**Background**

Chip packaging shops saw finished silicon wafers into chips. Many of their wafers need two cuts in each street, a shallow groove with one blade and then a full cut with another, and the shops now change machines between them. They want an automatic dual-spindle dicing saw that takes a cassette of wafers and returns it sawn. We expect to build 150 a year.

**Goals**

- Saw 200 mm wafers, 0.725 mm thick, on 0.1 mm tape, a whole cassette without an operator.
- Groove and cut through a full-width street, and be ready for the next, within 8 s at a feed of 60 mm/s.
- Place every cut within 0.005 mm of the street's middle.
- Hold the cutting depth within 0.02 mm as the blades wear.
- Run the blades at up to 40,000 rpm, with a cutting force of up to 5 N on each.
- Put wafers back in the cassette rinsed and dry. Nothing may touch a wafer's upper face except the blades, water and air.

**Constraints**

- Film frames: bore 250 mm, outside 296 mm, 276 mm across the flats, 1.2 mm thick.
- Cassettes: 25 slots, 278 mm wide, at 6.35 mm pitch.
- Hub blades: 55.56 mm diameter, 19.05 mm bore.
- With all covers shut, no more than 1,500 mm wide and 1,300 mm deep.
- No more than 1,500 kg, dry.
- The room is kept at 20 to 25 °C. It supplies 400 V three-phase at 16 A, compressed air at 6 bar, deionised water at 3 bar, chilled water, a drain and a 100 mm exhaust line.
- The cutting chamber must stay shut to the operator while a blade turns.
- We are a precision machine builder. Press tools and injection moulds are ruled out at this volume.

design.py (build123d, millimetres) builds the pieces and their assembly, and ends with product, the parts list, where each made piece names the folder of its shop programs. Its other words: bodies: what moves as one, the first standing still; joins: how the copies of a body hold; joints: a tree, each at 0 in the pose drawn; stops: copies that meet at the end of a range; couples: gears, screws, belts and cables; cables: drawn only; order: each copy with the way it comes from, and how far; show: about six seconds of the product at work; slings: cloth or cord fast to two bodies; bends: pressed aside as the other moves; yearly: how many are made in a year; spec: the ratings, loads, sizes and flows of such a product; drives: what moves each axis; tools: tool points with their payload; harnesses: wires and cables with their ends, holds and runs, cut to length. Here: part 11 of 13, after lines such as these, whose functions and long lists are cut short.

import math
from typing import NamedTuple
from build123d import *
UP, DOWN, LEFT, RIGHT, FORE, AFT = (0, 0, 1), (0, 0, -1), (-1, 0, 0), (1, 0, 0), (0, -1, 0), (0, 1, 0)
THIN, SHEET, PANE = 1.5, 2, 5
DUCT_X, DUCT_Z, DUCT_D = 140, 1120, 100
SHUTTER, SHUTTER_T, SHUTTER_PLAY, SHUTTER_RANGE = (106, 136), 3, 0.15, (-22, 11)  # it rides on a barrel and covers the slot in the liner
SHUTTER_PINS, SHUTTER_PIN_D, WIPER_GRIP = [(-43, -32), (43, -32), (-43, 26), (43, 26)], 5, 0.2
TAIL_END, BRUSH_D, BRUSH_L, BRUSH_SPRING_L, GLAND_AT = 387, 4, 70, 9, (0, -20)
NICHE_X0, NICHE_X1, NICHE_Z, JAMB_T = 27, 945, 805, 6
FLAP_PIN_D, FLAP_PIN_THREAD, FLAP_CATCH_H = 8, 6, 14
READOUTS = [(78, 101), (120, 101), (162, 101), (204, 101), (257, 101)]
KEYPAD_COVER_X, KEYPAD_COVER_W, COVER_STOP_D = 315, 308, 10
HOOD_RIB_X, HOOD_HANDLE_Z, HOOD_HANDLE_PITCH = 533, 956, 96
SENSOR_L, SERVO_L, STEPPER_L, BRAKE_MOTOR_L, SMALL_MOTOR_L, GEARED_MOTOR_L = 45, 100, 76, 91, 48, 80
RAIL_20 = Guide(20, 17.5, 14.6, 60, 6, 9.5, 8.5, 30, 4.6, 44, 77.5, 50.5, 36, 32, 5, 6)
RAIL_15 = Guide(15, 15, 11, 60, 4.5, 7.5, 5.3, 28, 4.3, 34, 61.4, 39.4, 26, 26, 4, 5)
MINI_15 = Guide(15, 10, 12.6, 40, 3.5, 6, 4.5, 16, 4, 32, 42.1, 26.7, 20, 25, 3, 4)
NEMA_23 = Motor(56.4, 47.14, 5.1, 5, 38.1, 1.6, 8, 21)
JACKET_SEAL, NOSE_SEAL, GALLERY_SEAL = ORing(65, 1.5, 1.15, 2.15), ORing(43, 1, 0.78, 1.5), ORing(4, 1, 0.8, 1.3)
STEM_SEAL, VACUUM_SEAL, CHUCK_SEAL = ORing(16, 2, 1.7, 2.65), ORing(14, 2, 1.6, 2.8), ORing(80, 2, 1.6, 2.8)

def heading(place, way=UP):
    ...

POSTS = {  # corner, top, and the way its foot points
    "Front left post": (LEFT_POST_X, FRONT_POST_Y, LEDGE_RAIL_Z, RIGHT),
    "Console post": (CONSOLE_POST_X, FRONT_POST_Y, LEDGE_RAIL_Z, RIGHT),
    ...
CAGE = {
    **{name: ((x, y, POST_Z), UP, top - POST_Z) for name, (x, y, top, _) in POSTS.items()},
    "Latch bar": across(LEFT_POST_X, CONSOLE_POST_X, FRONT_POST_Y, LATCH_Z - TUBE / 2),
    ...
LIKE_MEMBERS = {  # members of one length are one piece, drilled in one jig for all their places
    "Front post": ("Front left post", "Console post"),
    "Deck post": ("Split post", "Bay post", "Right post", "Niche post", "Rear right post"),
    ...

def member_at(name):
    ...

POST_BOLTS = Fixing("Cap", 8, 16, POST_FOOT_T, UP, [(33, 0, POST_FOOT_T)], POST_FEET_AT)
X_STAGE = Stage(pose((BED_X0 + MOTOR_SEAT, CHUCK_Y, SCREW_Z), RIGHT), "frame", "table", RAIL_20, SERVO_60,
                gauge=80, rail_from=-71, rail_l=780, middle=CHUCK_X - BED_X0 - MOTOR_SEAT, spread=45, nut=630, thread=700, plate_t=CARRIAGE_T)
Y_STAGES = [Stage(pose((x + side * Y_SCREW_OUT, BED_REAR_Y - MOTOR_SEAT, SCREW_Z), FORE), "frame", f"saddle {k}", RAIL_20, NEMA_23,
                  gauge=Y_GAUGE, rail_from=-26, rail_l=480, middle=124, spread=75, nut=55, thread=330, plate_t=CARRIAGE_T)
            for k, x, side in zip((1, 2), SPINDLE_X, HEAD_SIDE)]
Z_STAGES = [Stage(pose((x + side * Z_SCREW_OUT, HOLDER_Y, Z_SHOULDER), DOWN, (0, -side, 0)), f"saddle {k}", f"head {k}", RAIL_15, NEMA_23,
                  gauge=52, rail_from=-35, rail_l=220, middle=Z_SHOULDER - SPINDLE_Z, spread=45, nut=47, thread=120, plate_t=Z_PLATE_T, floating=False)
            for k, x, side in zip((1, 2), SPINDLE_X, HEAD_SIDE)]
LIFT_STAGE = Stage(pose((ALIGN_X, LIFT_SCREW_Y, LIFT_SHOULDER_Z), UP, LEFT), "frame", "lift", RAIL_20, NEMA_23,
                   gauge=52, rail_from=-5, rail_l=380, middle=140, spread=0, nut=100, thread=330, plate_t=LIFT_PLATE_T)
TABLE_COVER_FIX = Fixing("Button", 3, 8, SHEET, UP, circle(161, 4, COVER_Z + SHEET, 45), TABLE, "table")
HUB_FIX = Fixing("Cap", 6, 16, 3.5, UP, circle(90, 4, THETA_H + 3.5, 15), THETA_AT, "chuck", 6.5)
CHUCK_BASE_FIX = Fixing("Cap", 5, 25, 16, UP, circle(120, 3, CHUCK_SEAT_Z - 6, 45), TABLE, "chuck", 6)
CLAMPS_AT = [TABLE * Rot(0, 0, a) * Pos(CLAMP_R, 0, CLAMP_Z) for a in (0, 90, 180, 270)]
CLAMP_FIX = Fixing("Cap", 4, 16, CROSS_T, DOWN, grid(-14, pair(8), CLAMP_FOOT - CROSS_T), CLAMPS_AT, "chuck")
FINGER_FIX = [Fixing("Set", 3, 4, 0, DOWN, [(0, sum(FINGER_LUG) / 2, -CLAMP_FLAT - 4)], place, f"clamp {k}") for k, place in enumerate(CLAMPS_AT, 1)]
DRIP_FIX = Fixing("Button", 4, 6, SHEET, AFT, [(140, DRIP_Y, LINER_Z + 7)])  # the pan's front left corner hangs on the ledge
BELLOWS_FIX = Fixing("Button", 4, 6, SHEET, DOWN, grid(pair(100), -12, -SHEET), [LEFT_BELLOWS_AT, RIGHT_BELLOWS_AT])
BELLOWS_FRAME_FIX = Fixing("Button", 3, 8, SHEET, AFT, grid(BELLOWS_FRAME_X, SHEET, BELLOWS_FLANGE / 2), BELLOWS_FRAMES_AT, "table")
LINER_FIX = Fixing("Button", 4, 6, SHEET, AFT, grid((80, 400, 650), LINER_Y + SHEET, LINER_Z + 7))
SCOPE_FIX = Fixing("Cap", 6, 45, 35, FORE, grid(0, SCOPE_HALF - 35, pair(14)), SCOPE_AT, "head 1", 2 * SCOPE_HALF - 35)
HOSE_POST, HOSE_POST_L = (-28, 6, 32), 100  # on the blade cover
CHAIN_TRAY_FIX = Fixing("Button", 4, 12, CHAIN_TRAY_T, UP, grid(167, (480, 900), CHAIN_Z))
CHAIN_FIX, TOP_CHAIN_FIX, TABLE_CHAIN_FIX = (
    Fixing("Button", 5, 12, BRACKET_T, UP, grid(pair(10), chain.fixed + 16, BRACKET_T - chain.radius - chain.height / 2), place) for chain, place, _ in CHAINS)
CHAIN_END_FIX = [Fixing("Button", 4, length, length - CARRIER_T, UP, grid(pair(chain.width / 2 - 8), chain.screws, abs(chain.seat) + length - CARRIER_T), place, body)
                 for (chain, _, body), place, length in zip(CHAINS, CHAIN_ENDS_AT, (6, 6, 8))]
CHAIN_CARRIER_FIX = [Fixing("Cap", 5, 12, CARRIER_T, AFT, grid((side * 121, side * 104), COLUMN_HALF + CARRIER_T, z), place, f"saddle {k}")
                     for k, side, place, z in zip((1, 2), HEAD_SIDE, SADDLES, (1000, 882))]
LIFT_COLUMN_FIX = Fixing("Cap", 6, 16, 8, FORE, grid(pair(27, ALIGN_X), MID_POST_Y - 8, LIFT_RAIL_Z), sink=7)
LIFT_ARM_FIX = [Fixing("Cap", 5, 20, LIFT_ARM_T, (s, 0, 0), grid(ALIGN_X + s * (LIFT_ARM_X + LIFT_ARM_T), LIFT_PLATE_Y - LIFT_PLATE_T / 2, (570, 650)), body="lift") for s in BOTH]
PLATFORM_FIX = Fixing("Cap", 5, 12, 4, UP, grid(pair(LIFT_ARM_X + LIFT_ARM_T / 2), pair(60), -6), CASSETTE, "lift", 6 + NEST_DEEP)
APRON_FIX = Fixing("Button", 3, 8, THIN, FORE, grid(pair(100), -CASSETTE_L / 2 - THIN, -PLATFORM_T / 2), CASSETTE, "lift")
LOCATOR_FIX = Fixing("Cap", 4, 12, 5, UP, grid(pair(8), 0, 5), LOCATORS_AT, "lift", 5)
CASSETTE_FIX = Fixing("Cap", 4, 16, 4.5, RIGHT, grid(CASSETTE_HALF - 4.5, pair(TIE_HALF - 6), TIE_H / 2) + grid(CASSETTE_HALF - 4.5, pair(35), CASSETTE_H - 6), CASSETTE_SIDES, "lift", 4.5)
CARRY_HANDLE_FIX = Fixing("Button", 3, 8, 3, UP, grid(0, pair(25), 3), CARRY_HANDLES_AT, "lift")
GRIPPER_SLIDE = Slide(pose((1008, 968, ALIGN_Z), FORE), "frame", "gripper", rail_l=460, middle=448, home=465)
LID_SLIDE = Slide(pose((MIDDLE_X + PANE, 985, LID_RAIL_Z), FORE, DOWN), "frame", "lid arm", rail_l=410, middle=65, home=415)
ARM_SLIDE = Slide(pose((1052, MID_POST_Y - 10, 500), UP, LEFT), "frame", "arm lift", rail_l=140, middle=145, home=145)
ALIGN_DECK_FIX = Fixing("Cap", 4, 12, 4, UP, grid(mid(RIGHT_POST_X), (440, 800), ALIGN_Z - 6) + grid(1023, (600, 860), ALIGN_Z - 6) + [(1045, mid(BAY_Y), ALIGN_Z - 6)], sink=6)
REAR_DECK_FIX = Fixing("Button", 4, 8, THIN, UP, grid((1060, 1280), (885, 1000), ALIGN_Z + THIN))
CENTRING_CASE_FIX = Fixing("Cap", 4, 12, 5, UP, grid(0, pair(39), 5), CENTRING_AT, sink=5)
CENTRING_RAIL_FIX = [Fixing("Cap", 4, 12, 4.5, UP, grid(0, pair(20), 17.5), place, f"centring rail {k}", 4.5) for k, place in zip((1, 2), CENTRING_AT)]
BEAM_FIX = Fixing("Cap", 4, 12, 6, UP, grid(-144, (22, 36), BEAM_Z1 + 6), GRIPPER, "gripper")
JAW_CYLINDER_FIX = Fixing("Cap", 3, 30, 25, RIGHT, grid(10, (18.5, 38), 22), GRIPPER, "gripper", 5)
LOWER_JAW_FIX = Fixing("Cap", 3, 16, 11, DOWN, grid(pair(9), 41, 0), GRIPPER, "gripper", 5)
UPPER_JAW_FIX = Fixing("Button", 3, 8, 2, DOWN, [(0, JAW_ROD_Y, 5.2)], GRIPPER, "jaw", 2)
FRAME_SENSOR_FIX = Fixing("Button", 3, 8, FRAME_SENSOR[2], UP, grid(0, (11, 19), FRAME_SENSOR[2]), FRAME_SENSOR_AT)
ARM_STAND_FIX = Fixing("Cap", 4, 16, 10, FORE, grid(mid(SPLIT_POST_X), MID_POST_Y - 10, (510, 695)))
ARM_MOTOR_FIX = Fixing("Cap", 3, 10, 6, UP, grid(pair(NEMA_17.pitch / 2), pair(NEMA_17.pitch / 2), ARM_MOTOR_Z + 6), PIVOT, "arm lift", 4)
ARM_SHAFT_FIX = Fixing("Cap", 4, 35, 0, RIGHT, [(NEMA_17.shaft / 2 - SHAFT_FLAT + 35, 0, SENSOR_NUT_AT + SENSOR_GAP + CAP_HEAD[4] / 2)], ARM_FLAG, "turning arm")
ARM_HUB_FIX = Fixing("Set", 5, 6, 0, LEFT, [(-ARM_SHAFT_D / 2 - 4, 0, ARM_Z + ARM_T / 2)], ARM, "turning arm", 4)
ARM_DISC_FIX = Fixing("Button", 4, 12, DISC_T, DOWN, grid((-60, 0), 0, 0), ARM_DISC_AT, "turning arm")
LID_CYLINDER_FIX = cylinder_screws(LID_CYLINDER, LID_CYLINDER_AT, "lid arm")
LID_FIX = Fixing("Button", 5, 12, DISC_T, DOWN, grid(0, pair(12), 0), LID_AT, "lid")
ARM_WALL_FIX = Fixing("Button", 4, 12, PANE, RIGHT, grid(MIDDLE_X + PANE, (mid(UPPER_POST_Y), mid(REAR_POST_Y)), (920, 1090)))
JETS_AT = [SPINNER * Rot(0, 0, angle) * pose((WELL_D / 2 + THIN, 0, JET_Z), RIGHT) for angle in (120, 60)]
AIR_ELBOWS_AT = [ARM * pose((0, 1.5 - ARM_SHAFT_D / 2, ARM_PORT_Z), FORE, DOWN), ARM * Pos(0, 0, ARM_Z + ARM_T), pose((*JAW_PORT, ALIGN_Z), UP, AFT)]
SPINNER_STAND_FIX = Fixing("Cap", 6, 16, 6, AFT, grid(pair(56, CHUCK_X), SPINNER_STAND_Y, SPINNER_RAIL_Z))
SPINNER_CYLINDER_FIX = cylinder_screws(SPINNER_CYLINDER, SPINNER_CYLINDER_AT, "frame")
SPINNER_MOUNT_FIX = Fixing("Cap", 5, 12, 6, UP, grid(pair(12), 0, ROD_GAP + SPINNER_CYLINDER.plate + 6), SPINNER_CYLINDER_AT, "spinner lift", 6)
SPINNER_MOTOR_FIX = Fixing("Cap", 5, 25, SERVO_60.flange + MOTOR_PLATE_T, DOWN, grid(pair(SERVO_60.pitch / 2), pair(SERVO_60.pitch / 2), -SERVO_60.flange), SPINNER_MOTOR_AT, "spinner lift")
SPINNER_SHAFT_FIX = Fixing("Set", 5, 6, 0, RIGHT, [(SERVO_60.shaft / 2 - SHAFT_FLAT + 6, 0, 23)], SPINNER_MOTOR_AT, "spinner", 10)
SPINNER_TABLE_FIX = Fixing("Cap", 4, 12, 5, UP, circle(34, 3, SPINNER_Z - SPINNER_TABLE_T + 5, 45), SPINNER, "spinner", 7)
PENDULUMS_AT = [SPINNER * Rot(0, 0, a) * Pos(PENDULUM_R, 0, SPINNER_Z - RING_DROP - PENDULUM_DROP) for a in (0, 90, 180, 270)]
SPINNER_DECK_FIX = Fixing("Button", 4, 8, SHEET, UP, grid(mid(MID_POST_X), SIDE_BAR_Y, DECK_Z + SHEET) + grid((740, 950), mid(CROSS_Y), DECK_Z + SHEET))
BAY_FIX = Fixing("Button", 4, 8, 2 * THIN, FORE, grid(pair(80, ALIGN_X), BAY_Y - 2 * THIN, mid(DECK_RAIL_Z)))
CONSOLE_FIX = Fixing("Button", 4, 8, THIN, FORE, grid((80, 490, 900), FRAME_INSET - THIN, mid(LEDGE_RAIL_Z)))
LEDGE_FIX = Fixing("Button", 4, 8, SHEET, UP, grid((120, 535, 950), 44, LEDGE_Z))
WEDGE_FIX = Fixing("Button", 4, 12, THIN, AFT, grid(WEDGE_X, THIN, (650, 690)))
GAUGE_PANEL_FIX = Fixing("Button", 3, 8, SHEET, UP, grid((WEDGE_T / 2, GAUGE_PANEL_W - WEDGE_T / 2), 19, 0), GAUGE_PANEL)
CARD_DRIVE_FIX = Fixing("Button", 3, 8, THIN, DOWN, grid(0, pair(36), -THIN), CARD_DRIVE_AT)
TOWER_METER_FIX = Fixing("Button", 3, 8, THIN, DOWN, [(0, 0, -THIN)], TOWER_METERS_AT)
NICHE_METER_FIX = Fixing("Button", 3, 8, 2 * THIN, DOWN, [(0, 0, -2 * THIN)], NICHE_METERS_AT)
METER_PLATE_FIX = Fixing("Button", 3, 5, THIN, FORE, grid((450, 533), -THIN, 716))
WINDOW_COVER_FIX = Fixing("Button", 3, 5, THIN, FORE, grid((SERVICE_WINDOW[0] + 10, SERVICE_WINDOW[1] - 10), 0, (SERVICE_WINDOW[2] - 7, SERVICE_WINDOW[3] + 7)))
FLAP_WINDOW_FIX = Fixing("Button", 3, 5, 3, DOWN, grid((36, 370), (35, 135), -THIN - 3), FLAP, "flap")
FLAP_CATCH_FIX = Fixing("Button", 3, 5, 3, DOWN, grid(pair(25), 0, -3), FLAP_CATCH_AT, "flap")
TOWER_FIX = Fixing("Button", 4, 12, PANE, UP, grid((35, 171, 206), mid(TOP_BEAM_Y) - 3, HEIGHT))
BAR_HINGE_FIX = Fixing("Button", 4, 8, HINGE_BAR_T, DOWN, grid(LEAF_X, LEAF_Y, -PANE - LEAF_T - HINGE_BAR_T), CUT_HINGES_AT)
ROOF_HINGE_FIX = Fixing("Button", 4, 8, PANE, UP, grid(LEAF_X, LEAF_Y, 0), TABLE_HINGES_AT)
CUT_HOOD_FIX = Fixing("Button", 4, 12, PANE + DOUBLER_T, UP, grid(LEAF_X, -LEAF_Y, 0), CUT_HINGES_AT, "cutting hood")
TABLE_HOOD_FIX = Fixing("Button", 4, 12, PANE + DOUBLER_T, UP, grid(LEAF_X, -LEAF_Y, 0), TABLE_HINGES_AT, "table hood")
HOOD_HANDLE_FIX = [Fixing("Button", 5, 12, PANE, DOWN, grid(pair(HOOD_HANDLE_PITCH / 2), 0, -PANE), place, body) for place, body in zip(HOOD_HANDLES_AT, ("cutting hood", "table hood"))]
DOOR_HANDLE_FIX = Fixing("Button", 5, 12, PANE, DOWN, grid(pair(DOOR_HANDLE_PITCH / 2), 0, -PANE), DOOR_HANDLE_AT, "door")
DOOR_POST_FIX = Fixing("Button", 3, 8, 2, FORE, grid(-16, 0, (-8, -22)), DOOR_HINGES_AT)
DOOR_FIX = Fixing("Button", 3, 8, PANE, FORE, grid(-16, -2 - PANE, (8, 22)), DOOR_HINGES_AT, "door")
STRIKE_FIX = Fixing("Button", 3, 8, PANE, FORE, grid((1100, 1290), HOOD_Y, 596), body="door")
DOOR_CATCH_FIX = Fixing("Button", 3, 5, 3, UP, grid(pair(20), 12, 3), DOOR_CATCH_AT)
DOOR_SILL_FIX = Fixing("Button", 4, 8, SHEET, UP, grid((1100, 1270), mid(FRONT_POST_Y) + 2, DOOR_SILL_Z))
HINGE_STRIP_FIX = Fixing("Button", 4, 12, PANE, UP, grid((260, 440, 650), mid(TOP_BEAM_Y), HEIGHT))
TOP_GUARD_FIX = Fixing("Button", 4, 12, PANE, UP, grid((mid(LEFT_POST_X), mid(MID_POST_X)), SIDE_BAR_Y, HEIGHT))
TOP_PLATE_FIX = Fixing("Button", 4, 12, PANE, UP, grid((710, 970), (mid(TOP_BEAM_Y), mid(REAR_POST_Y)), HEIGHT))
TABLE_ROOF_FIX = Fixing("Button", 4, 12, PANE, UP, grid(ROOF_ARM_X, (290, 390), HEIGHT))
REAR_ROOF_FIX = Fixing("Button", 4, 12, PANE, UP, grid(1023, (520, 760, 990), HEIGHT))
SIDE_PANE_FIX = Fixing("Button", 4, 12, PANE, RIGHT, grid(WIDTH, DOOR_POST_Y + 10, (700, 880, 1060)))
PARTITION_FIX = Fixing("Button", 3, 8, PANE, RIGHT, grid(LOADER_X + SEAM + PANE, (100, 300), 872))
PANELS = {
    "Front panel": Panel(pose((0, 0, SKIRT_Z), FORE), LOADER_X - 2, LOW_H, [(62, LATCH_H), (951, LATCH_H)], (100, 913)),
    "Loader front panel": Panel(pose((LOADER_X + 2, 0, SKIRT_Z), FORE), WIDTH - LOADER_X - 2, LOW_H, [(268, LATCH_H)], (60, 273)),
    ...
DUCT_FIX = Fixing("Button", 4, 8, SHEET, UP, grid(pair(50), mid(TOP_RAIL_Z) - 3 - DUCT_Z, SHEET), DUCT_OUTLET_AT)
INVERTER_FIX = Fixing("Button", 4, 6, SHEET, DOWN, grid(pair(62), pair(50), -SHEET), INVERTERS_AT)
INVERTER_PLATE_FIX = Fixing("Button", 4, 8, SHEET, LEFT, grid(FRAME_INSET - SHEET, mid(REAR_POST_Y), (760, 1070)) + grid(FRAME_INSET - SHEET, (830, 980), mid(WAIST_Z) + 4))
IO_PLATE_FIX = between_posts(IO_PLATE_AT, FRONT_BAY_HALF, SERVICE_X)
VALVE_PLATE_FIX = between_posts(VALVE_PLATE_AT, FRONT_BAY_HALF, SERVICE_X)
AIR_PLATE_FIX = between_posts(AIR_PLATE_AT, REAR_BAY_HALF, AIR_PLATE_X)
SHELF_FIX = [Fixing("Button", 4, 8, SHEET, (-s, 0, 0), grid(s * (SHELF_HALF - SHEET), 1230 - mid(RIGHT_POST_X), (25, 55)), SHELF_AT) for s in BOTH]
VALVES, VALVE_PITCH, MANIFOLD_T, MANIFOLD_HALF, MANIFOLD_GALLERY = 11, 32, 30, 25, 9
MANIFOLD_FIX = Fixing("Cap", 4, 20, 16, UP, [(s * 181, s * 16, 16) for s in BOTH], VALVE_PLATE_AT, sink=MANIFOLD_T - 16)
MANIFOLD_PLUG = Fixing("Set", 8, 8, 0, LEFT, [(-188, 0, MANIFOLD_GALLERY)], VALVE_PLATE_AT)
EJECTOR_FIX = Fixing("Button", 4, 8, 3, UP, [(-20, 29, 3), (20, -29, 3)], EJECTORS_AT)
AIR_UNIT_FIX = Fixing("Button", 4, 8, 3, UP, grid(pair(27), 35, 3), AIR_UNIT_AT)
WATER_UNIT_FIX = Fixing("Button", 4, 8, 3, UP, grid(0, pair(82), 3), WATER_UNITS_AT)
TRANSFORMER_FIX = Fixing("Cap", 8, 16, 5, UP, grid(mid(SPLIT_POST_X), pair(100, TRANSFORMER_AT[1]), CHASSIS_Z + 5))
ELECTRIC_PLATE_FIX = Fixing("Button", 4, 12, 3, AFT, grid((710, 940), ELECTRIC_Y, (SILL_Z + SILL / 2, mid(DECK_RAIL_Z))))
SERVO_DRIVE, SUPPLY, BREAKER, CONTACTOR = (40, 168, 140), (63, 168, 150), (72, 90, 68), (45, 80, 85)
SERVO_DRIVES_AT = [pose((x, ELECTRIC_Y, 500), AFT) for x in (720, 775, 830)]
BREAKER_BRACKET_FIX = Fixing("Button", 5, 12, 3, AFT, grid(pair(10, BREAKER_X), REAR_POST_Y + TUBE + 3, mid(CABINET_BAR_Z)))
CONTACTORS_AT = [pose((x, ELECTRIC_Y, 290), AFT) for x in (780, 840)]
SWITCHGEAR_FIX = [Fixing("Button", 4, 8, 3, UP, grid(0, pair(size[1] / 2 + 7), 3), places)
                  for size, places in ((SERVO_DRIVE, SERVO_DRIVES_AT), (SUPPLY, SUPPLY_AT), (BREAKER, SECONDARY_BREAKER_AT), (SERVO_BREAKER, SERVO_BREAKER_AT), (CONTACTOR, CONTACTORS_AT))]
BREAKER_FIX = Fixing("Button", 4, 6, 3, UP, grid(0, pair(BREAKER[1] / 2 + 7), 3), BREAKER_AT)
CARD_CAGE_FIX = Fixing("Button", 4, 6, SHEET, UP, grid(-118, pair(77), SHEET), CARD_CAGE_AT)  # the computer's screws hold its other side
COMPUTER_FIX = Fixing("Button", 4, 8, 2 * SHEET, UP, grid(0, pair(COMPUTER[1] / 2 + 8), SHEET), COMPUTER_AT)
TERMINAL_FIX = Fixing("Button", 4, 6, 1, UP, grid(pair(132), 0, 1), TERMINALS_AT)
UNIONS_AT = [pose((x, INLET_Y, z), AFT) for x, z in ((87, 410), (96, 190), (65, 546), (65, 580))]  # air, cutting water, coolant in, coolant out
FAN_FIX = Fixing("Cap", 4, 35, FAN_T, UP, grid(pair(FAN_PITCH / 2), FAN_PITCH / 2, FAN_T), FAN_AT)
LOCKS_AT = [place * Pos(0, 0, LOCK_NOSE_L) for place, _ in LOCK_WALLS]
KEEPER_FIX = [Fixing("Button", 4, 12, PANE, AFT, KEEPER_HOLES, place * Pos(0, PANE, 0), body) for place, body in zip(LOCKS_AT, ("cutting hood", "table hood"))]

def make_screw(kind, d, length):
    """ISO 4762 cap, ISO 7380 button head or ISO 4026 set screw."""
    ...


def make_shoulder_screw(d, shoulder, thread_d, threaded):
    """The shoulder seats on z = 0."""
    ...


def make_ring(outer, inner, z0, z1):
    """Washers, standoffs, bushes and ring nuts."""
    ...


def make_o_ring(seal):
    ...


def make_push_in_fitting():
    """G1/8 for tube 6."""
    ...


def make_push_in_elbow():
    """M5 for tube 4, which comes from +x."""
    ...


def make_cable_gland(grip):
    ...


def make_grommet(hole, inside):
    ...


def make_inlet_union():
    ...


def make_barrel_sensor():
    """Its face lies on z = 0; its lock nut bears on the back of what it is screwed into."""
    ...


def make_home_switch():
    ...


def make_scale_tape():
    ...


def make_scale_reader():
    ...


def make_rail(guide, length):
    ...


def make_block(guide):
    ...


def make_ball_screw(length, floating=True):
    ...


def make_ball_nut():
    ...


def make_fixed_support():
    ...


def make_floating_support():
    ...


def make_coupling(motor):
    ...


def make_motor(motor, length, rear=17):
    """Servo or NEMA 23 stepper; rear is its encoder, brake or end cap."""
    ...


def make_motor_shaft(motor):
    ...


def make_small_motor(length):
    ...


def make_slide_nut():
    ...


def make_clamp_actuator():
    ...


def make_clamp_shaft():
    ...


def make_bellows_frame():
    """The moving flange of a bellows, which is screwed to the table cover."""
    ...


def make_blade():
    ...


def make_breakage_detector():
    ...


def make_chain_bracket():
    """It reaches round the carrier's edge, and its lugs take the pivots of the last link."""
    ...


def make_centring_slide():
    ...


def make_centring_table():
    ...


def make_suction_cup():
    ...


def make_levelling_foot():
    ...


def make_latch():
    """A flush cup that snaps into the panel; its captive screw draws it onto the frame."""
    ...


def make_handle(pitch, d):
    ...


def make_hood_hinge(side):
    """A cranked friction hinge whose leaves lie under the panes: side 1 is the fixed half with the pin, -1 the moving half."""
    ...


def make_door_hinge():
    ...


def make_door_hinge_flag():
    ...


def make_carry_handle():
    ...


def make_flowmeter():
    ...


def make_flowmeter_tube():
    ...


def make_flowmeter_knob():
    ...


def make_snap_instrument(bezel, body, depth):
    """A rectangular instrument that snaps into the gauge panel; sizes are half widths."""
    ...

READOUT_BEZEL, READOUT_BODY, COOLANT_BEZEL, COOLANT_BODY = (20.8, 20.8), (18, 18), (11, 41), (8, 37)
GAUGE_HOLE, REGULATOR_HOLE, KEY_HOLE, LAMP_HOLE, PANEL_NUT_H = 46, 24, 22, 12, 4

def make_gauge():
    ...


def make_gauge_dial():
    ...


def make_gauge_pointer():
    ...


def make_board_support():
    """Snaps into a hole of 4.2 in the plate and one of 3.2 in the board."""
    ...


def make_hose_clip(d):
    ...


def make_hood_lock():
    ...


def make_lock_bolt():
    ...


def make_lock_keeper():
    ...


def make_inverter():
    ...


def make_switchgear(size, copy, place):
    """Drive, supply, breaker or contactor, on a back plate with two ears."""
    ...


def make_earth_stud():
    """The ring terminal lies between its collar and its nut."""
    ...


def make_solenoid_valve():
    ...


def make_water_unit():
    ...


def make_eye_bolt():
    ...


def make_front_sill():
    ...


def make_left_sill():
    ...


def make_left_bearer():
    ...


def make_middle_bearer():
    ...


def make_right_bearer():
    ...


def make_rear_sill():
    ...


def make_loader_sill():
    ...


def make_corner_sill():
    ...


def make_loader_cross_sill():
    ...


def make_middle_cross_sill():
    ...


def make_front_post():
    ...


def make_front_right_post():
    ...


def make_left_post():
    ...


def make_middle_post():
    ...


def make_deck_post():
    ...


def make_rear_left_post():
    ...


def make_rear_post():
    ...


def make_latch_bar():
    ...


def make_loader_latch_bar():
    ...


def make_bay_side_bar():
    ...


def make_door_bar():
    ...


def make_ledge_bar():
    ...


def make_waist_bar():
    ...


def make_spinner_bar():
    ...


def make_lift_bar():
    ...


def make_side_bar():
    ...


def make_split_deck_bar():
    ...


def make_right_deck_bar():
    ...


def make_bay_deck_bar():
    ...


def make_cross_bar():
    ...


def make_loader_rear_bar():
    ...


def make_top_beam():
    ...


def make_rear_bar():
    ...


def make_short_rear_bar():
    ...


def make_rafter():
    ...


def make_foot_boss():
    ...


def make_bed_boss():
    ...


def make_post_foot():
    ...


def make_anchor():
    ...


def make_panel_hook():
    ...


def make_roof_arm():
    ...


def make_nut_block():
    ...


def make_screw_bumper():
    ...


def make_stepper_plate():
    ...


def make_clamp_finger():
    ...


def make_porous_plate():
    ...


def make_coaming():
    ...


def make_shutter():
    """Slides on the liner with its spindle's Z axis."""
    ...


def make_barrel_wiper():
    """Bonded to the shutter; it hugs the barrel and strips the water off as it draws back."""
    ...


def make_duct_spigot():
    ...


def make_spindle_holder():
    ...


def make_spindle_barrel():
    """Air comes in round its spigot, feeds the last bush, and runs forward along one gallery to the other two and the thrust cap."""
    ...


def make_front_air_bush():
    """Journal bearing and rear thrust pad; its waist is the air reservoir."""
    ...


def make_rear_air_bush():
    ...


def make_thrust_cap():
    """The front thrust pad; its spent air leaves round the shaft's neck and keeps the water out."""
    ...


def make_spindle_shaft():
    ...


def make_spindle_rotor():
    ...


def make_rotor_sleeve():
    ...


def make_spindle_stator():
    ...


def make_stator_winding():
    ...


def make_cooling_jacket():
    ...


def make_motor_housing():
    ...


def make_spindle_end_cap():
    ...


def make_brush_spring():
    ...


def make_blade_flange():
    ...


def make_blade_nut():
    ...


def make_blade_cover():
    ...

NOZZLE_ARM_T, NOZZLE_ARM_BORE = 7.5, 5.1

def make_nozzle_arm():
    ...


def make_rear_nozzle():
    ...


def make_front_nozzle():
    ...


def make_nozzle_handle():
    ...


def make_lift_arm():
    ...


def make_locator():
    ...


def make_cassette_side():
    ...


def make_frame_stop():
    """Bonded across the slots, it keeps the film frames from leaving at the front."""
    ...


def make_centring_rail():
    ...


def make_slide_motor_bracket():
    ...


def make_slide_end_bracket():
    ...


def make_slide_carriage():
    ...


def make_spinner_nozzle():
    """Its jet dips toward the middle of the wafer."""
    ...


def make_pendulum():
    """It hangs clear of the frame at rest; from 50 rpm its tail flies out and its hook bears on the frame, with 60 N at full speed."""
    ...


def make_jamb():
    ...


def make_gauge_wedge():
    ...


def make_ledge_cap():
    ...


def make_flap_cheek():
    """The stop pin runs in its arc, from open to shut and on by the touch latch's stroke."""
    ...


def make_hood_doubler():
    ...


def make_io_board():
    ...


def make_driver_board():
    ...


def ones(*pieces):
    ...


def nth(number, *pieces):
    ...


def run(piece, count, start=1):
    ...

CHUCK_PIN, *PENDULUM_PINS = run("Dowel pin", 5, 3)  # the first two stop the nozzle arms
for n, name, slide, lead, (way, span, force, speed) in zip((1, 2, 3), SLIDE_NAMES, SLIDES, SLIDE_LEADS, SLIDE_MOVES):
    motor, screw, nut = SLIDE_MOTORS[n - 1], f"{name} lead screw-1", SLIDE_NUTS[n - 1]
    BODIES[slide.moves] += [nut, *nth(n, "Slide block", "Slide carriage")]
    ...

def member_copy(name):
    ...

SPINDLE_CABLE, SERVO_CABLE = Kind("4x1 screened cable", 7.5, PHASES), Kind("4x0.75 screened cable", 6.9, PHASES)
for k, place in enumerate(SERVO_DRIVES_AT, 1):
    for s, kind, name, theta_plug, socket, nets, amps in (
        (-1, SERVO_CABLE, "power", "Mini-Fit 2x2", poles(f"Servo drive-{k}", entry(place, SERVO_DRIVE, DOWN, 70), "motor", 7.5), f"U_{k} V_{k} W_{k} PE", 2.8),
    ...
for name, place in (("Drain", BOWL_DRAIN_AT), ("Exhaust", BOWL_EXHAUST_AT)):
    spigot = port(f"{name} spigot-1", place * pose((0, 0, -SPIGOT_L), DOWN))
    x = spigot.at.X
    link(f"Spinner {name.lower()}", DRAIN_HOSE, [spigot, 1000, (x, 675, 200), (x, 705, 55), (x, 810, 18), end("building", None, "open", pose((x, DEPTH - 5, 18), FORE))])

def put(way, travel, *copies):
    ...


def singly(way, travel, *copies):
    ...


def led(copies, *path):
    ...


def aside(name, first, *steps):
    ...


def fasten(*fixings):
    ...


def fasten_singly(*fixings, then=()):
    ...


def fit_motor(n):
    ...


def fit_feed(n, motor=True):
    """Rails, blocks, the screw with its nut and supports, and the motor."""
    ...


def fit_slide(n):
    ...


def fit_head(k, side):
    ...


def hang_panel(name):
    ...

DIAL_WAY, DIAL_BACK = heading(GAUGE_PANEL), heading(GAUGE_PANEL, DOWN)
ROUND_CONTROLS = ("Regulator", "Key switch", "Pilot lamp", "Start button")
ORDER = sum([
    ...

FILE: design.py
    put(UP, 100, "Left bellows-1", "Bellows frame-1"), put(UP, 100, "Right bellows-1", "Bellows frame-2"), fasten(BELLOWS_FIX), put(UP, 100, "@table cover"), fasten(TABLE_COVER_FIX, BELLOWS_FRAME_FIX),
    singly(UP, 140, "Rotary stem-1", *run("Stem seal", 2), *ones("Theta hub", "Vacuum seal")), fasten(HUB_FIX),
    aside("clamps", ["Clamp cross-1"], *[put(UP, 20, *nth(k, "Clamp actuator", "Clamp shaft")) for k in (1, 2, 3, 4)], fasten(CLAMP_FIX)),
    singly(UP, 40, "@clamps", "Chuck base-1"), fasten(CHUCK_BASE_FIX), put(UP, 15, "Chuck seal-1", CHUCK_PIN), aside("chuck", ["Chuck body-1"], put(UP, 20, "Porous plate-1")), put(UP, 40, "@chuck"),
    aside("framed wafer", ["Film frame-1"], put(DOWN, 10, "Stretched tape-1"), put(UP, 10, "Wafer-1")),
    put(UP, 20, "@framed wafer"), *[put(heading(place, AFT), 40, f"Clamp finger-{k}") for k, place in enumerate(CLAMPS_AT, 1)], fasten(*FINGER_FIX),  # the fingers are set on a frame
    aside("liner", ["Chamber liner-1"], put(AFT, 20, "Duct spigot-1"), put(FORE, 10, "Liner grommet-1")), put(UP, 30, "@liner"), fasten(LINER_FIX),
    # Cutting heads
    fit_head(2, "Left"), fit_head(1, "Right"),
    put(FORE, 30, "Microscope-1"), fasten(SCOPE_FIX),
    led(["Chain tray-1"], (0, 20, 0), (0, 560, 0)), fasten(CHAIN_TRAY_FIX), put(UP, 40, "Drag chain-1"), fasten(CHAIN_FIX),
    *[aside(f"carrier {k}", ones(name), put(FORE, 70, f"Chain bracket-{k}"), fasten(CHAIN_END_FIX[k - 1])) for k, name in enumerate(("Chain carrier", "Top carrier"), 1)],
    singly(AFT, 90, "@carrier 1", "@carrier 2"), fasten(*CHAIN_CARRIER_FIX),
    # Cage
    aside("cage", run("Post foot", len(POSTS)), put(UP, 20, *map(member_copy, POSTS)), *[put(UP, 40, member_copy(name)) for name in sorted(list(CAGE)[len(POSTS):], key=lambda name: CAGE[name][0][2])],
          put(UP, 20, "Tower pad-1", *run("Roof arm", 2), "Hinge bar-1"), put(UP, 40, "Door post-1"), put(RIGHT, 30, "Loader side-1"), put(UP, 30, "Chain bridge-1"), put(AFT, 10, "Inlet plate-1"),
          put(DOWN, 200, "Top chain-1"), fasten_singly(TOP_CHAIN_FIX, then=[(0, 0, -60), (0, 400, 0)]), *[put(UP, 20, *nth(k, "Hood hinge", "Hood hinge leaf")) for k in (1, 2, 3)], fasten(BAR_HINGE_FIX)),
    put(UP, 1200, "@cage"), *[led([name], (0, 0, 40), *[(-60, 0, 0), (0, -600, 0)] * (post == "Right post")) for post, name in zip(POSTS, POST_BOLTS.names)], fit_motor(2), fit_motor(3),
    put(AFT, 30, *run("Inlet union", len(UNIONS_AT))),
    aside("switchgear plate", ["Electric plate-1"], put(AFT, 20, "Earth stud-1")), put(UP, 800, "@switchgear plate"), fasten(ELECTRIC_PLATE_FIX), put(UP, 30, "Mains gland-1"),
    led(["Terminal strip-1"], (0, 20, 0), (0, 0, 10), (0, 240, 0)), put(AFT, 260, *run("Servo drive", 3), *run("Contactor", 2), *ones("Power supply", "Secondary breaker", "Servo breaker", "Card cage")),
    fasten(*SWITCHGEAR_FIX, CARD_CAGE_FIX, TERMINAL_FIX),
    aside("isolator", ["Breaker bracket-1"], put(AFT, 30, *ones("Main breaker", "Video socket")), fasten(BREAKER_FIX)), put(AFT, 90, "@isolator"), fasten(BREAKER_BRACKET_FIX),
    put(AFT, 90, "Computer-1", *run("Board support", 4, 21)), fasten(COMPUTER_FIX), put(AFT, 90, "Control board-1"),
    put(FORE, 30, "Fan-1"), fasten(FAN_FIX),
    # Cassette lift
    aside("arm lift", ["Arm stand-1"], fit_slide(3), put(FORE, 40, "Arm motor bracket-1"), fasten(ARM_SLIDE.load_screws), put(DOWN, 25, "Home sensor-7"),
          put(DOWN, 40, *ones("Arm motor", "Arm motor shaft")), fasten(ARM_MOTOR_FIX)),
    led(["@arm lift"], (0, -200, 0), (100, 0, 0), (0, 0, 800)), fasten_singly(ARM_STAND_FIX), led(["Arm shaft-1"], (0, 0, 40), (60, 0, 0), (0, 0, 600)), fasten(ARM_SHAFT_FIX),
    put(heading(AIR_ELBOWS_AT[0]), 20, "Tube elbow-7"),
    aside("lift", ["Lift column-1"], put(AFT, 30, "Home sensor-1"), fit_feed(4), put(FORE, 30, "Lift plate-1"), fasten(LIFT_STAGE.block_screws, LIFT_STAGE.nut_block_screws)),
    led(["@lift"], (0, -10, 0), (0, 0, -20), (0, -200, 0), (0, 0, 1000)), fasten_singly(LIFT_COLUMN_FIX),
    put(FORE, 30, *run("Lift arm", 2)), fasten(*LIFT_ARM_FIX), put(UP, 420, "Bay wall-1"), put(FORE, 20, "Bay fascia-1"), fasten(BAY_FIX),
    put(UP, 180, "Platform-1"), fasten(PLATFORM_FIX), put(UP, 20, *run("Locator", 2)), fasten(LOCATOR_FIX), put(FORE, 60, "Apron-1"), fasten(APRON_FIX),
    # Spinner and handling
    put(AFT, 20, "Spinner stand-1"), fasten(SPINNER_STAND_FIX), put(UP, 350, *ones("Spinner cylinder", "Spinner cylinder rod")), fasten(SPINNER_CYLINDER_FIX),
    aside("quill", ["Spinner shaft-1"], put(DOWN, 130, *ones("Spinner bearing", "Spinner bearing ring")), put(DOWN, 130, "Spinner quill-1")),
    aside("spinner motor", ["Spinner mount-1"], put(DOWN, 40, *ones("Spin motor", "Spin motor shaft")), put(UP, 40, "@quill"), fasten(SPINNER_MOTOR_FIX, SPINNER_SHAFT_FIX), put(UP, 10, "Vacuum seal-2")),
    put(UP, 330, "@spinner motor"), fasten(SPINNER_MOUNT_FIX),
    aside("bowl", ["Bowl floor-1"], put(UP, 20, *ones("Standpipe", "Bowl wall")), put(DOWN, 40, *ones("Drain spigot", "Exhaust spigot")),
          *[put(heading(place), 10, f"Spinner nozzle-{k}") for k, place in enumerate(JETS_AT, 1)], put(UP, 20, "Spinner deck-1"),
          put(UP, 20, *ones("Bowl collar", "Deck weir"))),
    aside("spinner table", ["Spinner table-1"], *[put(heading(place, RIGHT), 15, f"Pendulum-{k}") + put(heading(place, AFT), 20, PENDULUM_PINS[k - 1]) for k, place in enumerate(PENDULUMS_AT, 1)]),
    led(["@bowl"], (0, 0, 210), (730, 0, 0)), fasten_singly(SPINNER_DECK_FIX), put(UP, 110, "@spinner table"), fasten(SPINNER_TABLE_FIX), put(UP, 90, "Porous plate-2"),
    aside("centring deck", ["Centring deck-1"], put(UP, 30, "Arm bush-1", "Tube elbow-9", "Frame sensor-1"), *[put(DOWN, 20, *nth(k, "Centring slide", "Centring table")) for k in (1, 2)], fasten(CENTRING_CASE_FIX, FRAME_SENSOR_FIX), fit_slide(1)),
    led(["@centring deck"], (0, 0, 150), (400, 0, 0)), fasten_singly(ALIGN_DECK_FIX, then=[(0, 0, 60), (400, 0, 0)]), put(UP, 20, "Rear deck-1", *run("Centring rail", 2)), fasten(REAR_DECK_FIX, *CENTRING_RAIL_FIX),
    aside("gripper", ones("Jaw cylinder", "Jaw rod"), put(DOWN, 20, "Upper jaw-1"), fasten(UPPER_JAW_FIX), put(DOWN, 20, "Lower jaw-1"), fasten(LOWER_JAW_FIX),
          put(LEFT, 20, "Gripper beam-1"), fasten(JAW_CYLINDER_FIX), put(UP, 20, "Gripper link-1"), fasten(BEAM_FIX)),
    put(UP, 60, "@gripper"), fasten(GRIPPER_SLIDE.load_screws),
    aside("turning arm", ["Arm disc-1"], put(DOWN, 10, *run("Suction cup", 4)), put(UP, 20, "Turning arm-1"), fasten(ARM_DISC_FIX)), put(UP, 40, "@turning arm"), fasten(ARM_HUB_FIX), put(UP, 20, "Tube elbow-8"),
    aside("lid arm", ["Arm wall-1"], fit_slide(2)), led(["@lid arm"], (1, 0, 0), (0, 700, 0)), fasten_singly(ARM_WALL_FIX), put(RIGHT, 20, "Lid arm-1"), fasten(LID_SLIDE.load_screws),
    aside("lid", ones("Lid cylinder", "Lid cylinder rod"), put(DOWN, 20, "Spinner lid-1"), fasten(LID_FIX), put(DOWN, 10, "Lid gasket-1", *run("Suction cup", 4, 5))), put(RIGHT, 20, "@lid"), fasten(LID_CYLINDER_FIX),
    # Services
    aside("duct", ["Duct hose-1"], put(FORE, 30, "Hose clip-1"), put(AFT, 30, "Hose clip-2")), put(AFT, 640, "@duct"),
    aside("duct outlet", ["Duct plate-1"], put(AFT, 60, "Duct spigot-2")), put(AFT, 60, "@duct outlet"), fasten(DUCT_FIX),
    aside("inverters", ["Inverter plate-1"], put(RIGHT, 20, *run("Inverter", 2)), fasten(INVERTER_FIX)), put(LEFT, 160, "@inverters"), fasten(INVERTER_PLATE_FIX),
    aside("input boards", ["IO plate-1"], put(LEFT, 15, *run("Board support", 8)), put(LEFT, 70, *run("IO board", 2), "Ejector block-1"), fasten(EJECTOR_FIX)),
    aside("valves", ["Manifold-1"], fasten(MANIFOLD_PLUG), put(RIGHT, 70, "Valve plate-1"), fasten(MANIFOLD_FIX), put(LEFT, 50, *run("Solenoid valve", VALVES))),
    aside("air and water", ["Air plate-1"], put(LEFT, 100, "Air unit-1", *run("Water unit", 3)), fasten(AIR_UNIT_FIX, WATER_UNIT_FIX)),
    singly(LEFT, 110, "@input boards", "@valves", "@air and water"), fasten(IO_PLATE_FIX, VALVE_PLATE_FIX, AIR_PLATE_FIX),
    aside("drivers", ["Driver shelf-1"], put(UP, 15, *run("Board support", 12, 9)), put(UP, 70, *run("Driver board", 3))), put(RIGHT, 220, "@drivers"), fasten_singly(*SHELF_FIX),
    put(RIGHT, 360, "Transformer-1"), fasten_singly(TRANSFORMER_FIX, then=[(-30, 0, 0), (0, 500, 0)]), put(UP, 15, *run("Eye bolt", 2)),
    # Console
    aside("gauge panel", ["Gauge panel-1"], put(DIAL_WAY, 40, *run("Readout", len(READOUTS)), *ones("Coolant meter", *ROUND_CONTROLS)),
          *[put(DIAL_WAY, 40, *nth(k, "Gauge", "Gauge dial", "Gauge pointer")) for k in (1, 2, 3)], put(DIAL_BACK, 40, *run("Gauge ring", 3), *ones("Regulator ring", "Large panel nut"), *run("Small panel nut", 2))),
    aside("flap", ["Flap-1"], put(UP, 20, *run("Flap cheek", 2)), put(UP, 20, *ones("Flap window", "Flap mat", "Flap catch")), fasten(FLAP_WINDOW_FIX, FLAP_CATCH_FIX)),
    aside("console", ["Console back-1"], put(FORE, 20, *run("Jamb", 2)), singly(FORE, 130, *ones("Niche floor", "Niche roof", "Drive cover", "Console shell")),
          put(FORE, 110, *run("Gauge wedge", 2), *ones("Card drive", "Meter plate", "Air outlet")), put(AFT, 30, "Window cover-1", "Small panel nut-3"), fasten(WEDGE_FIX, CARD_DRIVE_FIX, METER_PLATE_FIX, WINDOW_COVER_FIX),
          *[put(FORE, 110, *nth(k, "Flowmeter", "Flowmeter tube", "Flowmeter knob")) for k in (7, 8)], put(FORE, 110, "@gauge panel"), fasten(NICHE_METER_FIX, GAUGE_PANEL_FIX)),
    put(FORE, 40, "@console"), fasten(CONSOLE_FIX), put(FORE, 60, "@flap"), put(RIGHT, 12, "Flap pin-1", "Flap pin-3"), put(LEFT, 12, "Flap pin-2", "Flap pin-4"), put(UP, 30, "Air gun-1"),

    aside("ledge", ["Ledge-1"], put(DOWN, 70, "Keypad-1", *run("Ledge cap", 2)), put(UP, 20, "Stop guard-1"), put(UP, 90, *ones("Stop button", "Stop mushroom")), put(DOWN, 70, "Large panel nut-2")),
    put(UP, 80, "@ledge"), fasten(LEDGE_FIX, DRIP_FIX), aside("keypad cover", ["Keypad cover-1"], put(DOWN, 20, "Cover runner-1")), put(LEFT, 640, "@keypad cover"), put(UP, 10, *run("Cover stop", 2)),
    # Cassette
    aside("cassette", ["Cassette side-1"], put(LEFT, 20, *ones("Cassette bridge", "Cassette tie")), put(LEFT, 20, "Cassette side-2"), fasten(CASSETTE_FIX),
          put(UP, 20, *run("Carry handle", 2)), fasten(CARRY_HANDLE_FIX), put(FORE, 70, *run("Frame stop", 2))),
    put(UP, 180, "@cassette"),
    # Tower, panels, roofs, hoods and door
    aside("tower", ["Tower-1"], put(AFT, 20, *ones("Tower side", "Tower cheek", "Meter recess")), singly(RIGHT, 20, *run("Grommet", 2)), put(LEFT, 30, *ones("Hood lock", "Lock bolt")), put(RIGHT, 30, "Small panel nut-4"),
          singly(FORE, 10, *ones("Card pocket", "Card window")),
          *[put(FORE, 40, *nth(k, "Flowmeter", "Flowmeter tube", "Flowmeter knob")) for k in range(1, 7)], fasten(TOWER_METER_FIX)), put(UP, 400, "@tower"), fasten(TOWER_FIX),
    aside("door sill", ["Door sill-1"], put(RIGHT, 10, "Sill cap-1")), put(FORE, 70, "@door sill"), fasten(DOOR_SILL_FIX), put(UP, 20, "Door catch-1"), fasten(DOOR_CATCH_FIX),
    aside("loader hood", ["Loader roof-1"], put(DOWN, 70, *ones("Side pane", "Partition")), put(RIGHT, 30, *nth(2, "Hood lock", "Lock bolt")), put(LEFT, 30, "Small panel nut-5")),
    put(UP, 700, "@loader hood"), fasten(SIDE_PANE_FIX, PARTITION_FIX),
    aside("rear panel", ["Rear panel-1"], put(FORE, 20, "Earth stud-3")), *[hang_panel(name) for name in PANELS],
    aside("rear hood", ["Rear roof-1"], singly(DOWN, 20, *ones("Rear side pane", "Rear pane"))), put(UP, 360, "@rear hood"), fasten(REAR_ROOF_FIX),
    put(UP, 20, *ones("Top guard", "Top plate")), fasten(TOP_GUARD_FIX, TOP_PLATE_FIX),
    *[put(heading(place), 20, f"Lock keeper-{k}") for k, place in enumerate(LOCKS_AT, 1)],  # hung on their bolts, which line them up
    aside("cutting hood", ["Cutting hood-1"], put(AFT, 400, "Hood rib-1"), put(AFT, 60, "Hood doubler-1"), put(UP, 10, "Hood tab-1"), put(FORE, 20, "Hood handle-1"),
          fasten(HOOD_HANDLE_FIX[0])),
    put(UP, 350, "@cutting hood"), put(UP, 20, "Hinge strip-1"), fasten(CUT_HOOD_FIX, HINGE_STRIP_FIX, KEEPER_FIX[0]),
    aside("table hood", ["Table hood-1"], put(AFT, 60, "Hood doubler-2"), put(FORE, 20, "Hood handle-2"), *[put(DOWN, 20, *nth(k, "Hood hinge", "Hood hinge leaf")) for k in (4, 5, 6)],
          put(UP, 20, "Table roof-1"), fasten(HOOD_HANDLE_FIX[1], TABLE_HOOD_FIX, ROOF_HINGE_FIX)), put(UP, 350, "@table hood"), fasten(TABLE_ROOF_FIX, KEEPER_FIX[1]),
    *[put(FORE, 20, *nth(k, "Door hinge", "Door hinge flag")) for k in (1, 2)], fasten(DOOR_POST_FIX),
    aside("door", ["Door-1"], put(FORE, 20, "Door handle-1"), put(AFT, 10, "Door strike-1"), fasten(DOOR_HANDLE_FIX, STRIKE_FIX)), put(FORE, 160, "@door"), fasten(DOOR_FIX),
], [])


if __name__ == "__main__":
    rafter = make_rafter()
    short_rear_bar = make_short_rear_bar()
    cross_bar = make_cross_bar()
    rear_bar = make_rear_bar()
    side_bar = make_side_bar()
    lift_bar = make_lift_bar()
    rear_post = make_rear_post()
    deck_post = make_deck_post()
    front_post = make_front_post()
    foot_boss = make_foot_boss()
    bed_boss = make_bed_boss()
    post_foot = make_post_foot()
    panel_hook = make_panel_hook()
    roof_arm = make_roof_arm()
    anchor = make_anchor()
    levelling_foot = make_levelling_foot()
    x_rail = make_rail(RAIL_20, X_STAGE.rail_l)
    y_rail = make_rail(RAIL_20, Y_STAGES[0].rail_l)
    lift_rail = make_rail(RAIL_20, LIFT_STAGE.rail_l)
    rail_block = make_block(RAIL_20)
    z_rail = make_rail(RAIL_15, Z_STAGES[0].rail_l)
    z_rail_block = make_block(RAIL_15)
    ball_screw = make_ball_screw(LIFT_STAGE.thread)
    ball_nut = make_ball_nut()
    z_ball_screw = make_ball_screw(Z_STAGES[0].thread, floating=False)
    z_ball_nut = make_ball_nut()
    fixed_support = make_fixed_support()
    fixed_support_ring = make_ring(19.8, 12, -34, 0)
    floating_support = make_floating_support()
    floating_bearing = make_ring(26, 10, -4, 4)
    stepper_coupling = make_coupling(NEMA_23)
    nut_block = make_nut_block()
    stepper_plate = make_stepper_plate()
    screw_bumper = make_screw_bumper()
    z_stop_pin = make_ring(6.01, 0, 0, 20)  # 6 m6
    home_switch = make_home_switch()
    home_sensor = make_barrel_sensor()
    hood_lock = make_hood_lock()
    lock_bolt = make_lock_bolt()
    lock_keeper = make_lock_keeper()
    scale_tape = make_scale_tape()
    scale_reader = make_scale_reader()
    stem_seal = make_o_ring(STEM_SEAL)
    vacuum_seal = make_o_ring(VACUUM_SEAL)
    y_motor = make_motor(NEMA_23, STEPPER_L)
    y_motor_shaft = make_motor_shaft(NEMA_23)
    brake_motor = make_motor(NEMA_23, BRAKE_MOTOR_L, rear=35)
    brake_motor_shaft = make_motor_shaft(NEMA_23)
    porous_plate = make_porous_plate()
    clamp_actuator = make_clamp_actuator()
    clamp_shaft = make_clamp_shaft()
    clamp_finger = make_clamp_finger()
    coaming = make_coaming()
    grommet = make_grommet(14, 10)
    spinner_nozzle = make_spinner_nozzle()
    inlet_union = make_inlet_union()
    hose_post = make_ring(6, 0, 0, HOSE_POST_L)
    duct_spigot = make_duct_spigot()
    hose_clip = make_hose_clip(DUCT_D + 4)
    spindle_holder = make_spindle_holder()
    spindle_barrel = make_spindle_barrel()
    front_air_bush = make_front_air_bush()
    rear_air_bush = make_rear_air_bush()
    thrust_cap = make_thrust_cap()
    spindle_shaft = make_spindle_shaft()
    spindle_rotor = make_spindle_rotor()
    rotor_sleeve = make_rotor_sleeve()
    spindle_stator = make_spindle_stator()
    stator_winding = make_stator_winding()
    motor_housing = make_motor_housing()
    spindle_end_cap = make_spindle_end_cap()
    cooling_jacket = make_cooling_jacket()
    jacket_seal = make_o_ring(JACKET_SEAL)
    nose_seal = make_o_ring(NOSE_SEAL)
    gallery_seal = make_o_ring(GALLERY_SEAL)
    spindle_fitting = make_push_in_fitting()
    spindle_gland = make_cable_gland(SPINDLE_CABLE.d)
    earthing_brush = make_ring(BRUSH_D, 0, 0, BRUSH_L)
    brush_spring = make_brush_spring()
    tube_elbow = make_push_in_elbow()
    blade_flange = make_blade_flange()
    blade_nut = make_blade_nut()
    blade = make_blade()
    blade_cover = make_blade_cover()
    nozzle_arm = make_nozzle_arm()
    rear_nozzle = make_rear_nozzle()
    front_nozzle = make_front_nozzle()
    nozzle_handle = make_nozzle_handle()
    nozzle_pivot_screw = make_shoulder_screw(5, NOZZLE_ARM_T + 0.5, 4, 7)
    wave_washer = make_ring(10, 5.3, 0, 0.5)
    dowel_pin = make_ring(3, 0, 0, 12)
    breakage_detector = make_breakage_detector()
    lift_arm = make_lift_arm()
    locator = make_locator()
    cassette_side = make_cassette_side()
    frame_stop = make_frame_stop()
    chain_bracket = make_chain_bracket()
    carry_handle = make_carry_handle()
    centring_slide = make_centring_slide()
    centring_table = make_centring_table()
    centring_rail = make_centring_rail()
    slide_block = make_block(MINI_15)
    slide_motor_bracket = make_slide_motor_bracket()
    slide_end_bracket = make_slide_end_bracket()
    slide_carriage = make_slide_carriage()
    slide_bush = make_ring(10, 6, 0, 10)
    suction_cup = make_suction_cup()
    jamb = make_jamb()
    gauge_wedge = make_gauge_wedge()
    readout = make_snap_instrument(READOUT_BEZEL, READOUT_BODY, 30)
    gauge = make_gauge()
    gauge_dial = make_gauge_dial()
    gauge_pointer = make_gauge_pointer()
    gauge_ring = make_ring(GAUGE_HOLE + 8, GAUGE_HOLE, -6, -SHEET)
    flowmeter = make_flowmeter()
    flowmeter_tube = make_flowmeter_tube()
    flowmeter_knob = make_flowmeter_knob()
    ledge_cap = make_ledge_cap()
    cover_stop = make_ring(COVER_STOP_D, 0, -3, 0)
    flap_cheek = make_flap_cheek()
    flap_pin = make_shoulder_screw(FLAP_PIN_D, 6, FLAP_PIN_THREAD, JAMB_T)
    hood_hinge = make_hood_hinge(1)
    hood_hinge_leaf = make_hood_hinge(-1)
    hood_doubler = make_hood_doubler()
    pendulum = make_pendulum()
    spinner_bar = make_spinner_bar()
    shutter = make_shutter()
    barrel_wiper = make_barrel_wiper()
    shutter_pin = make_shoulder_screw(SHUTTER_PIN_D, SHUTTER_T + 0.2, 4, 3)
    bellows_frame = make_bellows_frame()
    slide_motor = make_small_motor(SMALL_MOTOR_L)
    slide_nut = make_slide_nut()
    small_panel_nut = make_ring(LAMP_HOLE + 5, LAMP_HOLE, -PANEL_NUT_H, 0)
    large_panel_nut = make_ring(KEY_HOLE + 8, KEY_HOLE, -PANEL_NUT_H, 0)
    hood_handle = make_handle(HOOD_HANDLE_PITCH, 16)
    door_hinge = make_door_hinge()
    door_hinge_flag = make_door_hinge_flag()
    panel_latch = make_latch()
    inverter = make_inverter()
    io_board = make_io_board()
    driver_board = make_driver_board()
    board_support = make_board_support()
    solenoid_valve = make_solenoid_valve()
    water_unit = make_water_unit()
    eye_bolt = make_eye_bolt()
    servo_drive = make_switchgear(SERVO_DRIVE, "Servo drive-1", SERVO_DRIVES_AT[0])
    contactor = make_switchgear(CONTACTOR, "Contactor-1", CONTACTORS_AT[0])
    button_screw_m3x5 = make_screw("Button", 3, 5)
    button_screw_m3x8 = make_screw("Button", 3, 8)
    button_screw_m4x6 = make_screw("Button", 4, 6)
    button_screw_m4x8 = make_screw("Button", 4, 8)
    button_screw_m4x12 = make_screw("Button", 4, 12)
    earth_stud = make_earth_stud()
    button_screw_m5x12 = make_screw("Button", 5, 12)
    cap_screw_m3x10 = make_screw("Cap", 3, 10)
    cap_screw_m3x16 = make_screw("Cap", 3, 16)
    cap_screw_m3x30 = make_screw("Cap", 3, 30)
    cap_screw_m4x12 = make_screw("Cap", 4, 12)
    cap_screw_m4x16 = make_screw("Cap", 4, 16)
    cap_screw_m4x20 = make_screw("Cap", 4, 20)
    cap_screw_m4x35 = make_screw("Cap", 4, 35)
    cap_screw_m5x12 = make_screw("Cap", 5, 12)
    cap_screw_m5x20 = make_screw("Cap", 5, 20)
    cap_screw_m5x25 = make_screw("Cap", 5, 25)
    cap_screw_m6x16 = make_screw("Cap", 6, 16)
    cap_screw_m6x25 = make_screw("Cap", 6, 25)
    cap_screw_m6x45 = make_screw("Cap", 6, 45)
    cap_screw_m8x16 = make_screw("Cap", 8, 16)
    cap_screw_m8x35 = make_screw("Cap", 8, 35)
    cap_screw_m12x60 = make_screw("Cap", 12, 60)
    left_hand_cap_screw_m5x12 = make_screw("Cap", 5, 12)
    set_screw_m3x4 = make_screw("Set", 3, 4)
    set_screw_m5x6 = make_screw("Set", 5, 6)
    set_screw_m8x8 = make_screw("Set", 8, 8)
    assembly = Compound(children=[
        member_at("Front sill") * make_front_sill(),  # Front sill-1
        member_at("Left sill") * make_left_sill(),  # Left sill-1
        member_at("Left bearer") * make_left_bearer(),  # Left bearer-1
        member_at("Middle bearer") * make_middle_bearer(),  # Middle bearer-1
        member_at("Right bearer") * make_right_bearer(),  # Right bearer-1
        member_at("Rear sill") * make_rear_sill(),  # Rear sill-1
        member_at("Loader sill") * make_loader_sill(),  # Loader sill-1
        member_at("Corner sill") * make_corner_sill(),  # Corner sill-1
        member_at("Loader cross sill") * make_loader_cross_sill(),  # Loader cross sill-1
        member_at("Middle cross sill") * make_middle_cross_sill(),  # Middle cross sill-1
        *[member_at(name) * front_post for name in LIKE_MEMBERS["Front post"]],  # Front post
        member_at("Front right post") * make_front_right_post(),  # Front right post-1
        member_at("Left post") * make_left_post(),  # Left post-1
        member_at("Middle post") * make_middle_post(),  # Middle post-1
        *[member_at(name) * deck_post for name in LIKE_MEMBERS["Deck post"]],  # Deck post
        member_at("Rear left post") * make_rear_left_post(),  # Rear left post-1
        *[member_at(name) * rear_post for name in LIKE_MEMBERS["Rear post"]],  # Rear post
        member_at("Latch bar") * make_latch_bar(),  # Latch bar-1
        member_at("Loader latch bar") * make_loader_latch_bar(),  # Loader latch bar-1
        member_at("Bay side bar") * make_bay_side_bar(),  # Bay side bar-1
        member_at("Door bar") * make_door_bar(),  # Door bar-1
        member_at("Ledge bar") * make_ledge_bar(),  # Ledge bar-1
        member_at("Waist bar") * make_waist_bar(),  # Waist bar-1
        *[member_at(name) * spinner_bar for name in LIKE_MEMBERS["Spinner bar"]],  # Spinner bar
        *[member_at(name) * lift_bar for name in LIKE_MEMBERS["Lift bar"]],  # Lift bar
        *[member_at(name) * side_bar for name in LIKE_MEMBERS["Side bar"]],  # Side bar
        member_at("Split deck bar") * make_split_deck_bar(),  # Split deck bar-1
        member_at("Right deck bar") * make_right_deck_bar(),  # Right deck bar-1
        member_at("Bay deck bar") * make_bay_deck_bar(),  # Bay deck bar-1
        *[member_at(name) * cross_bar for name in LIKE_MEMBERS["Cross bar"]],  # Cross bar
        member_at("Loader rear bar") * make_loader_rear_bar(),  # Loader rear bar-1
        member_at("Top beam") * make_top_beam(),  # Top beam-1
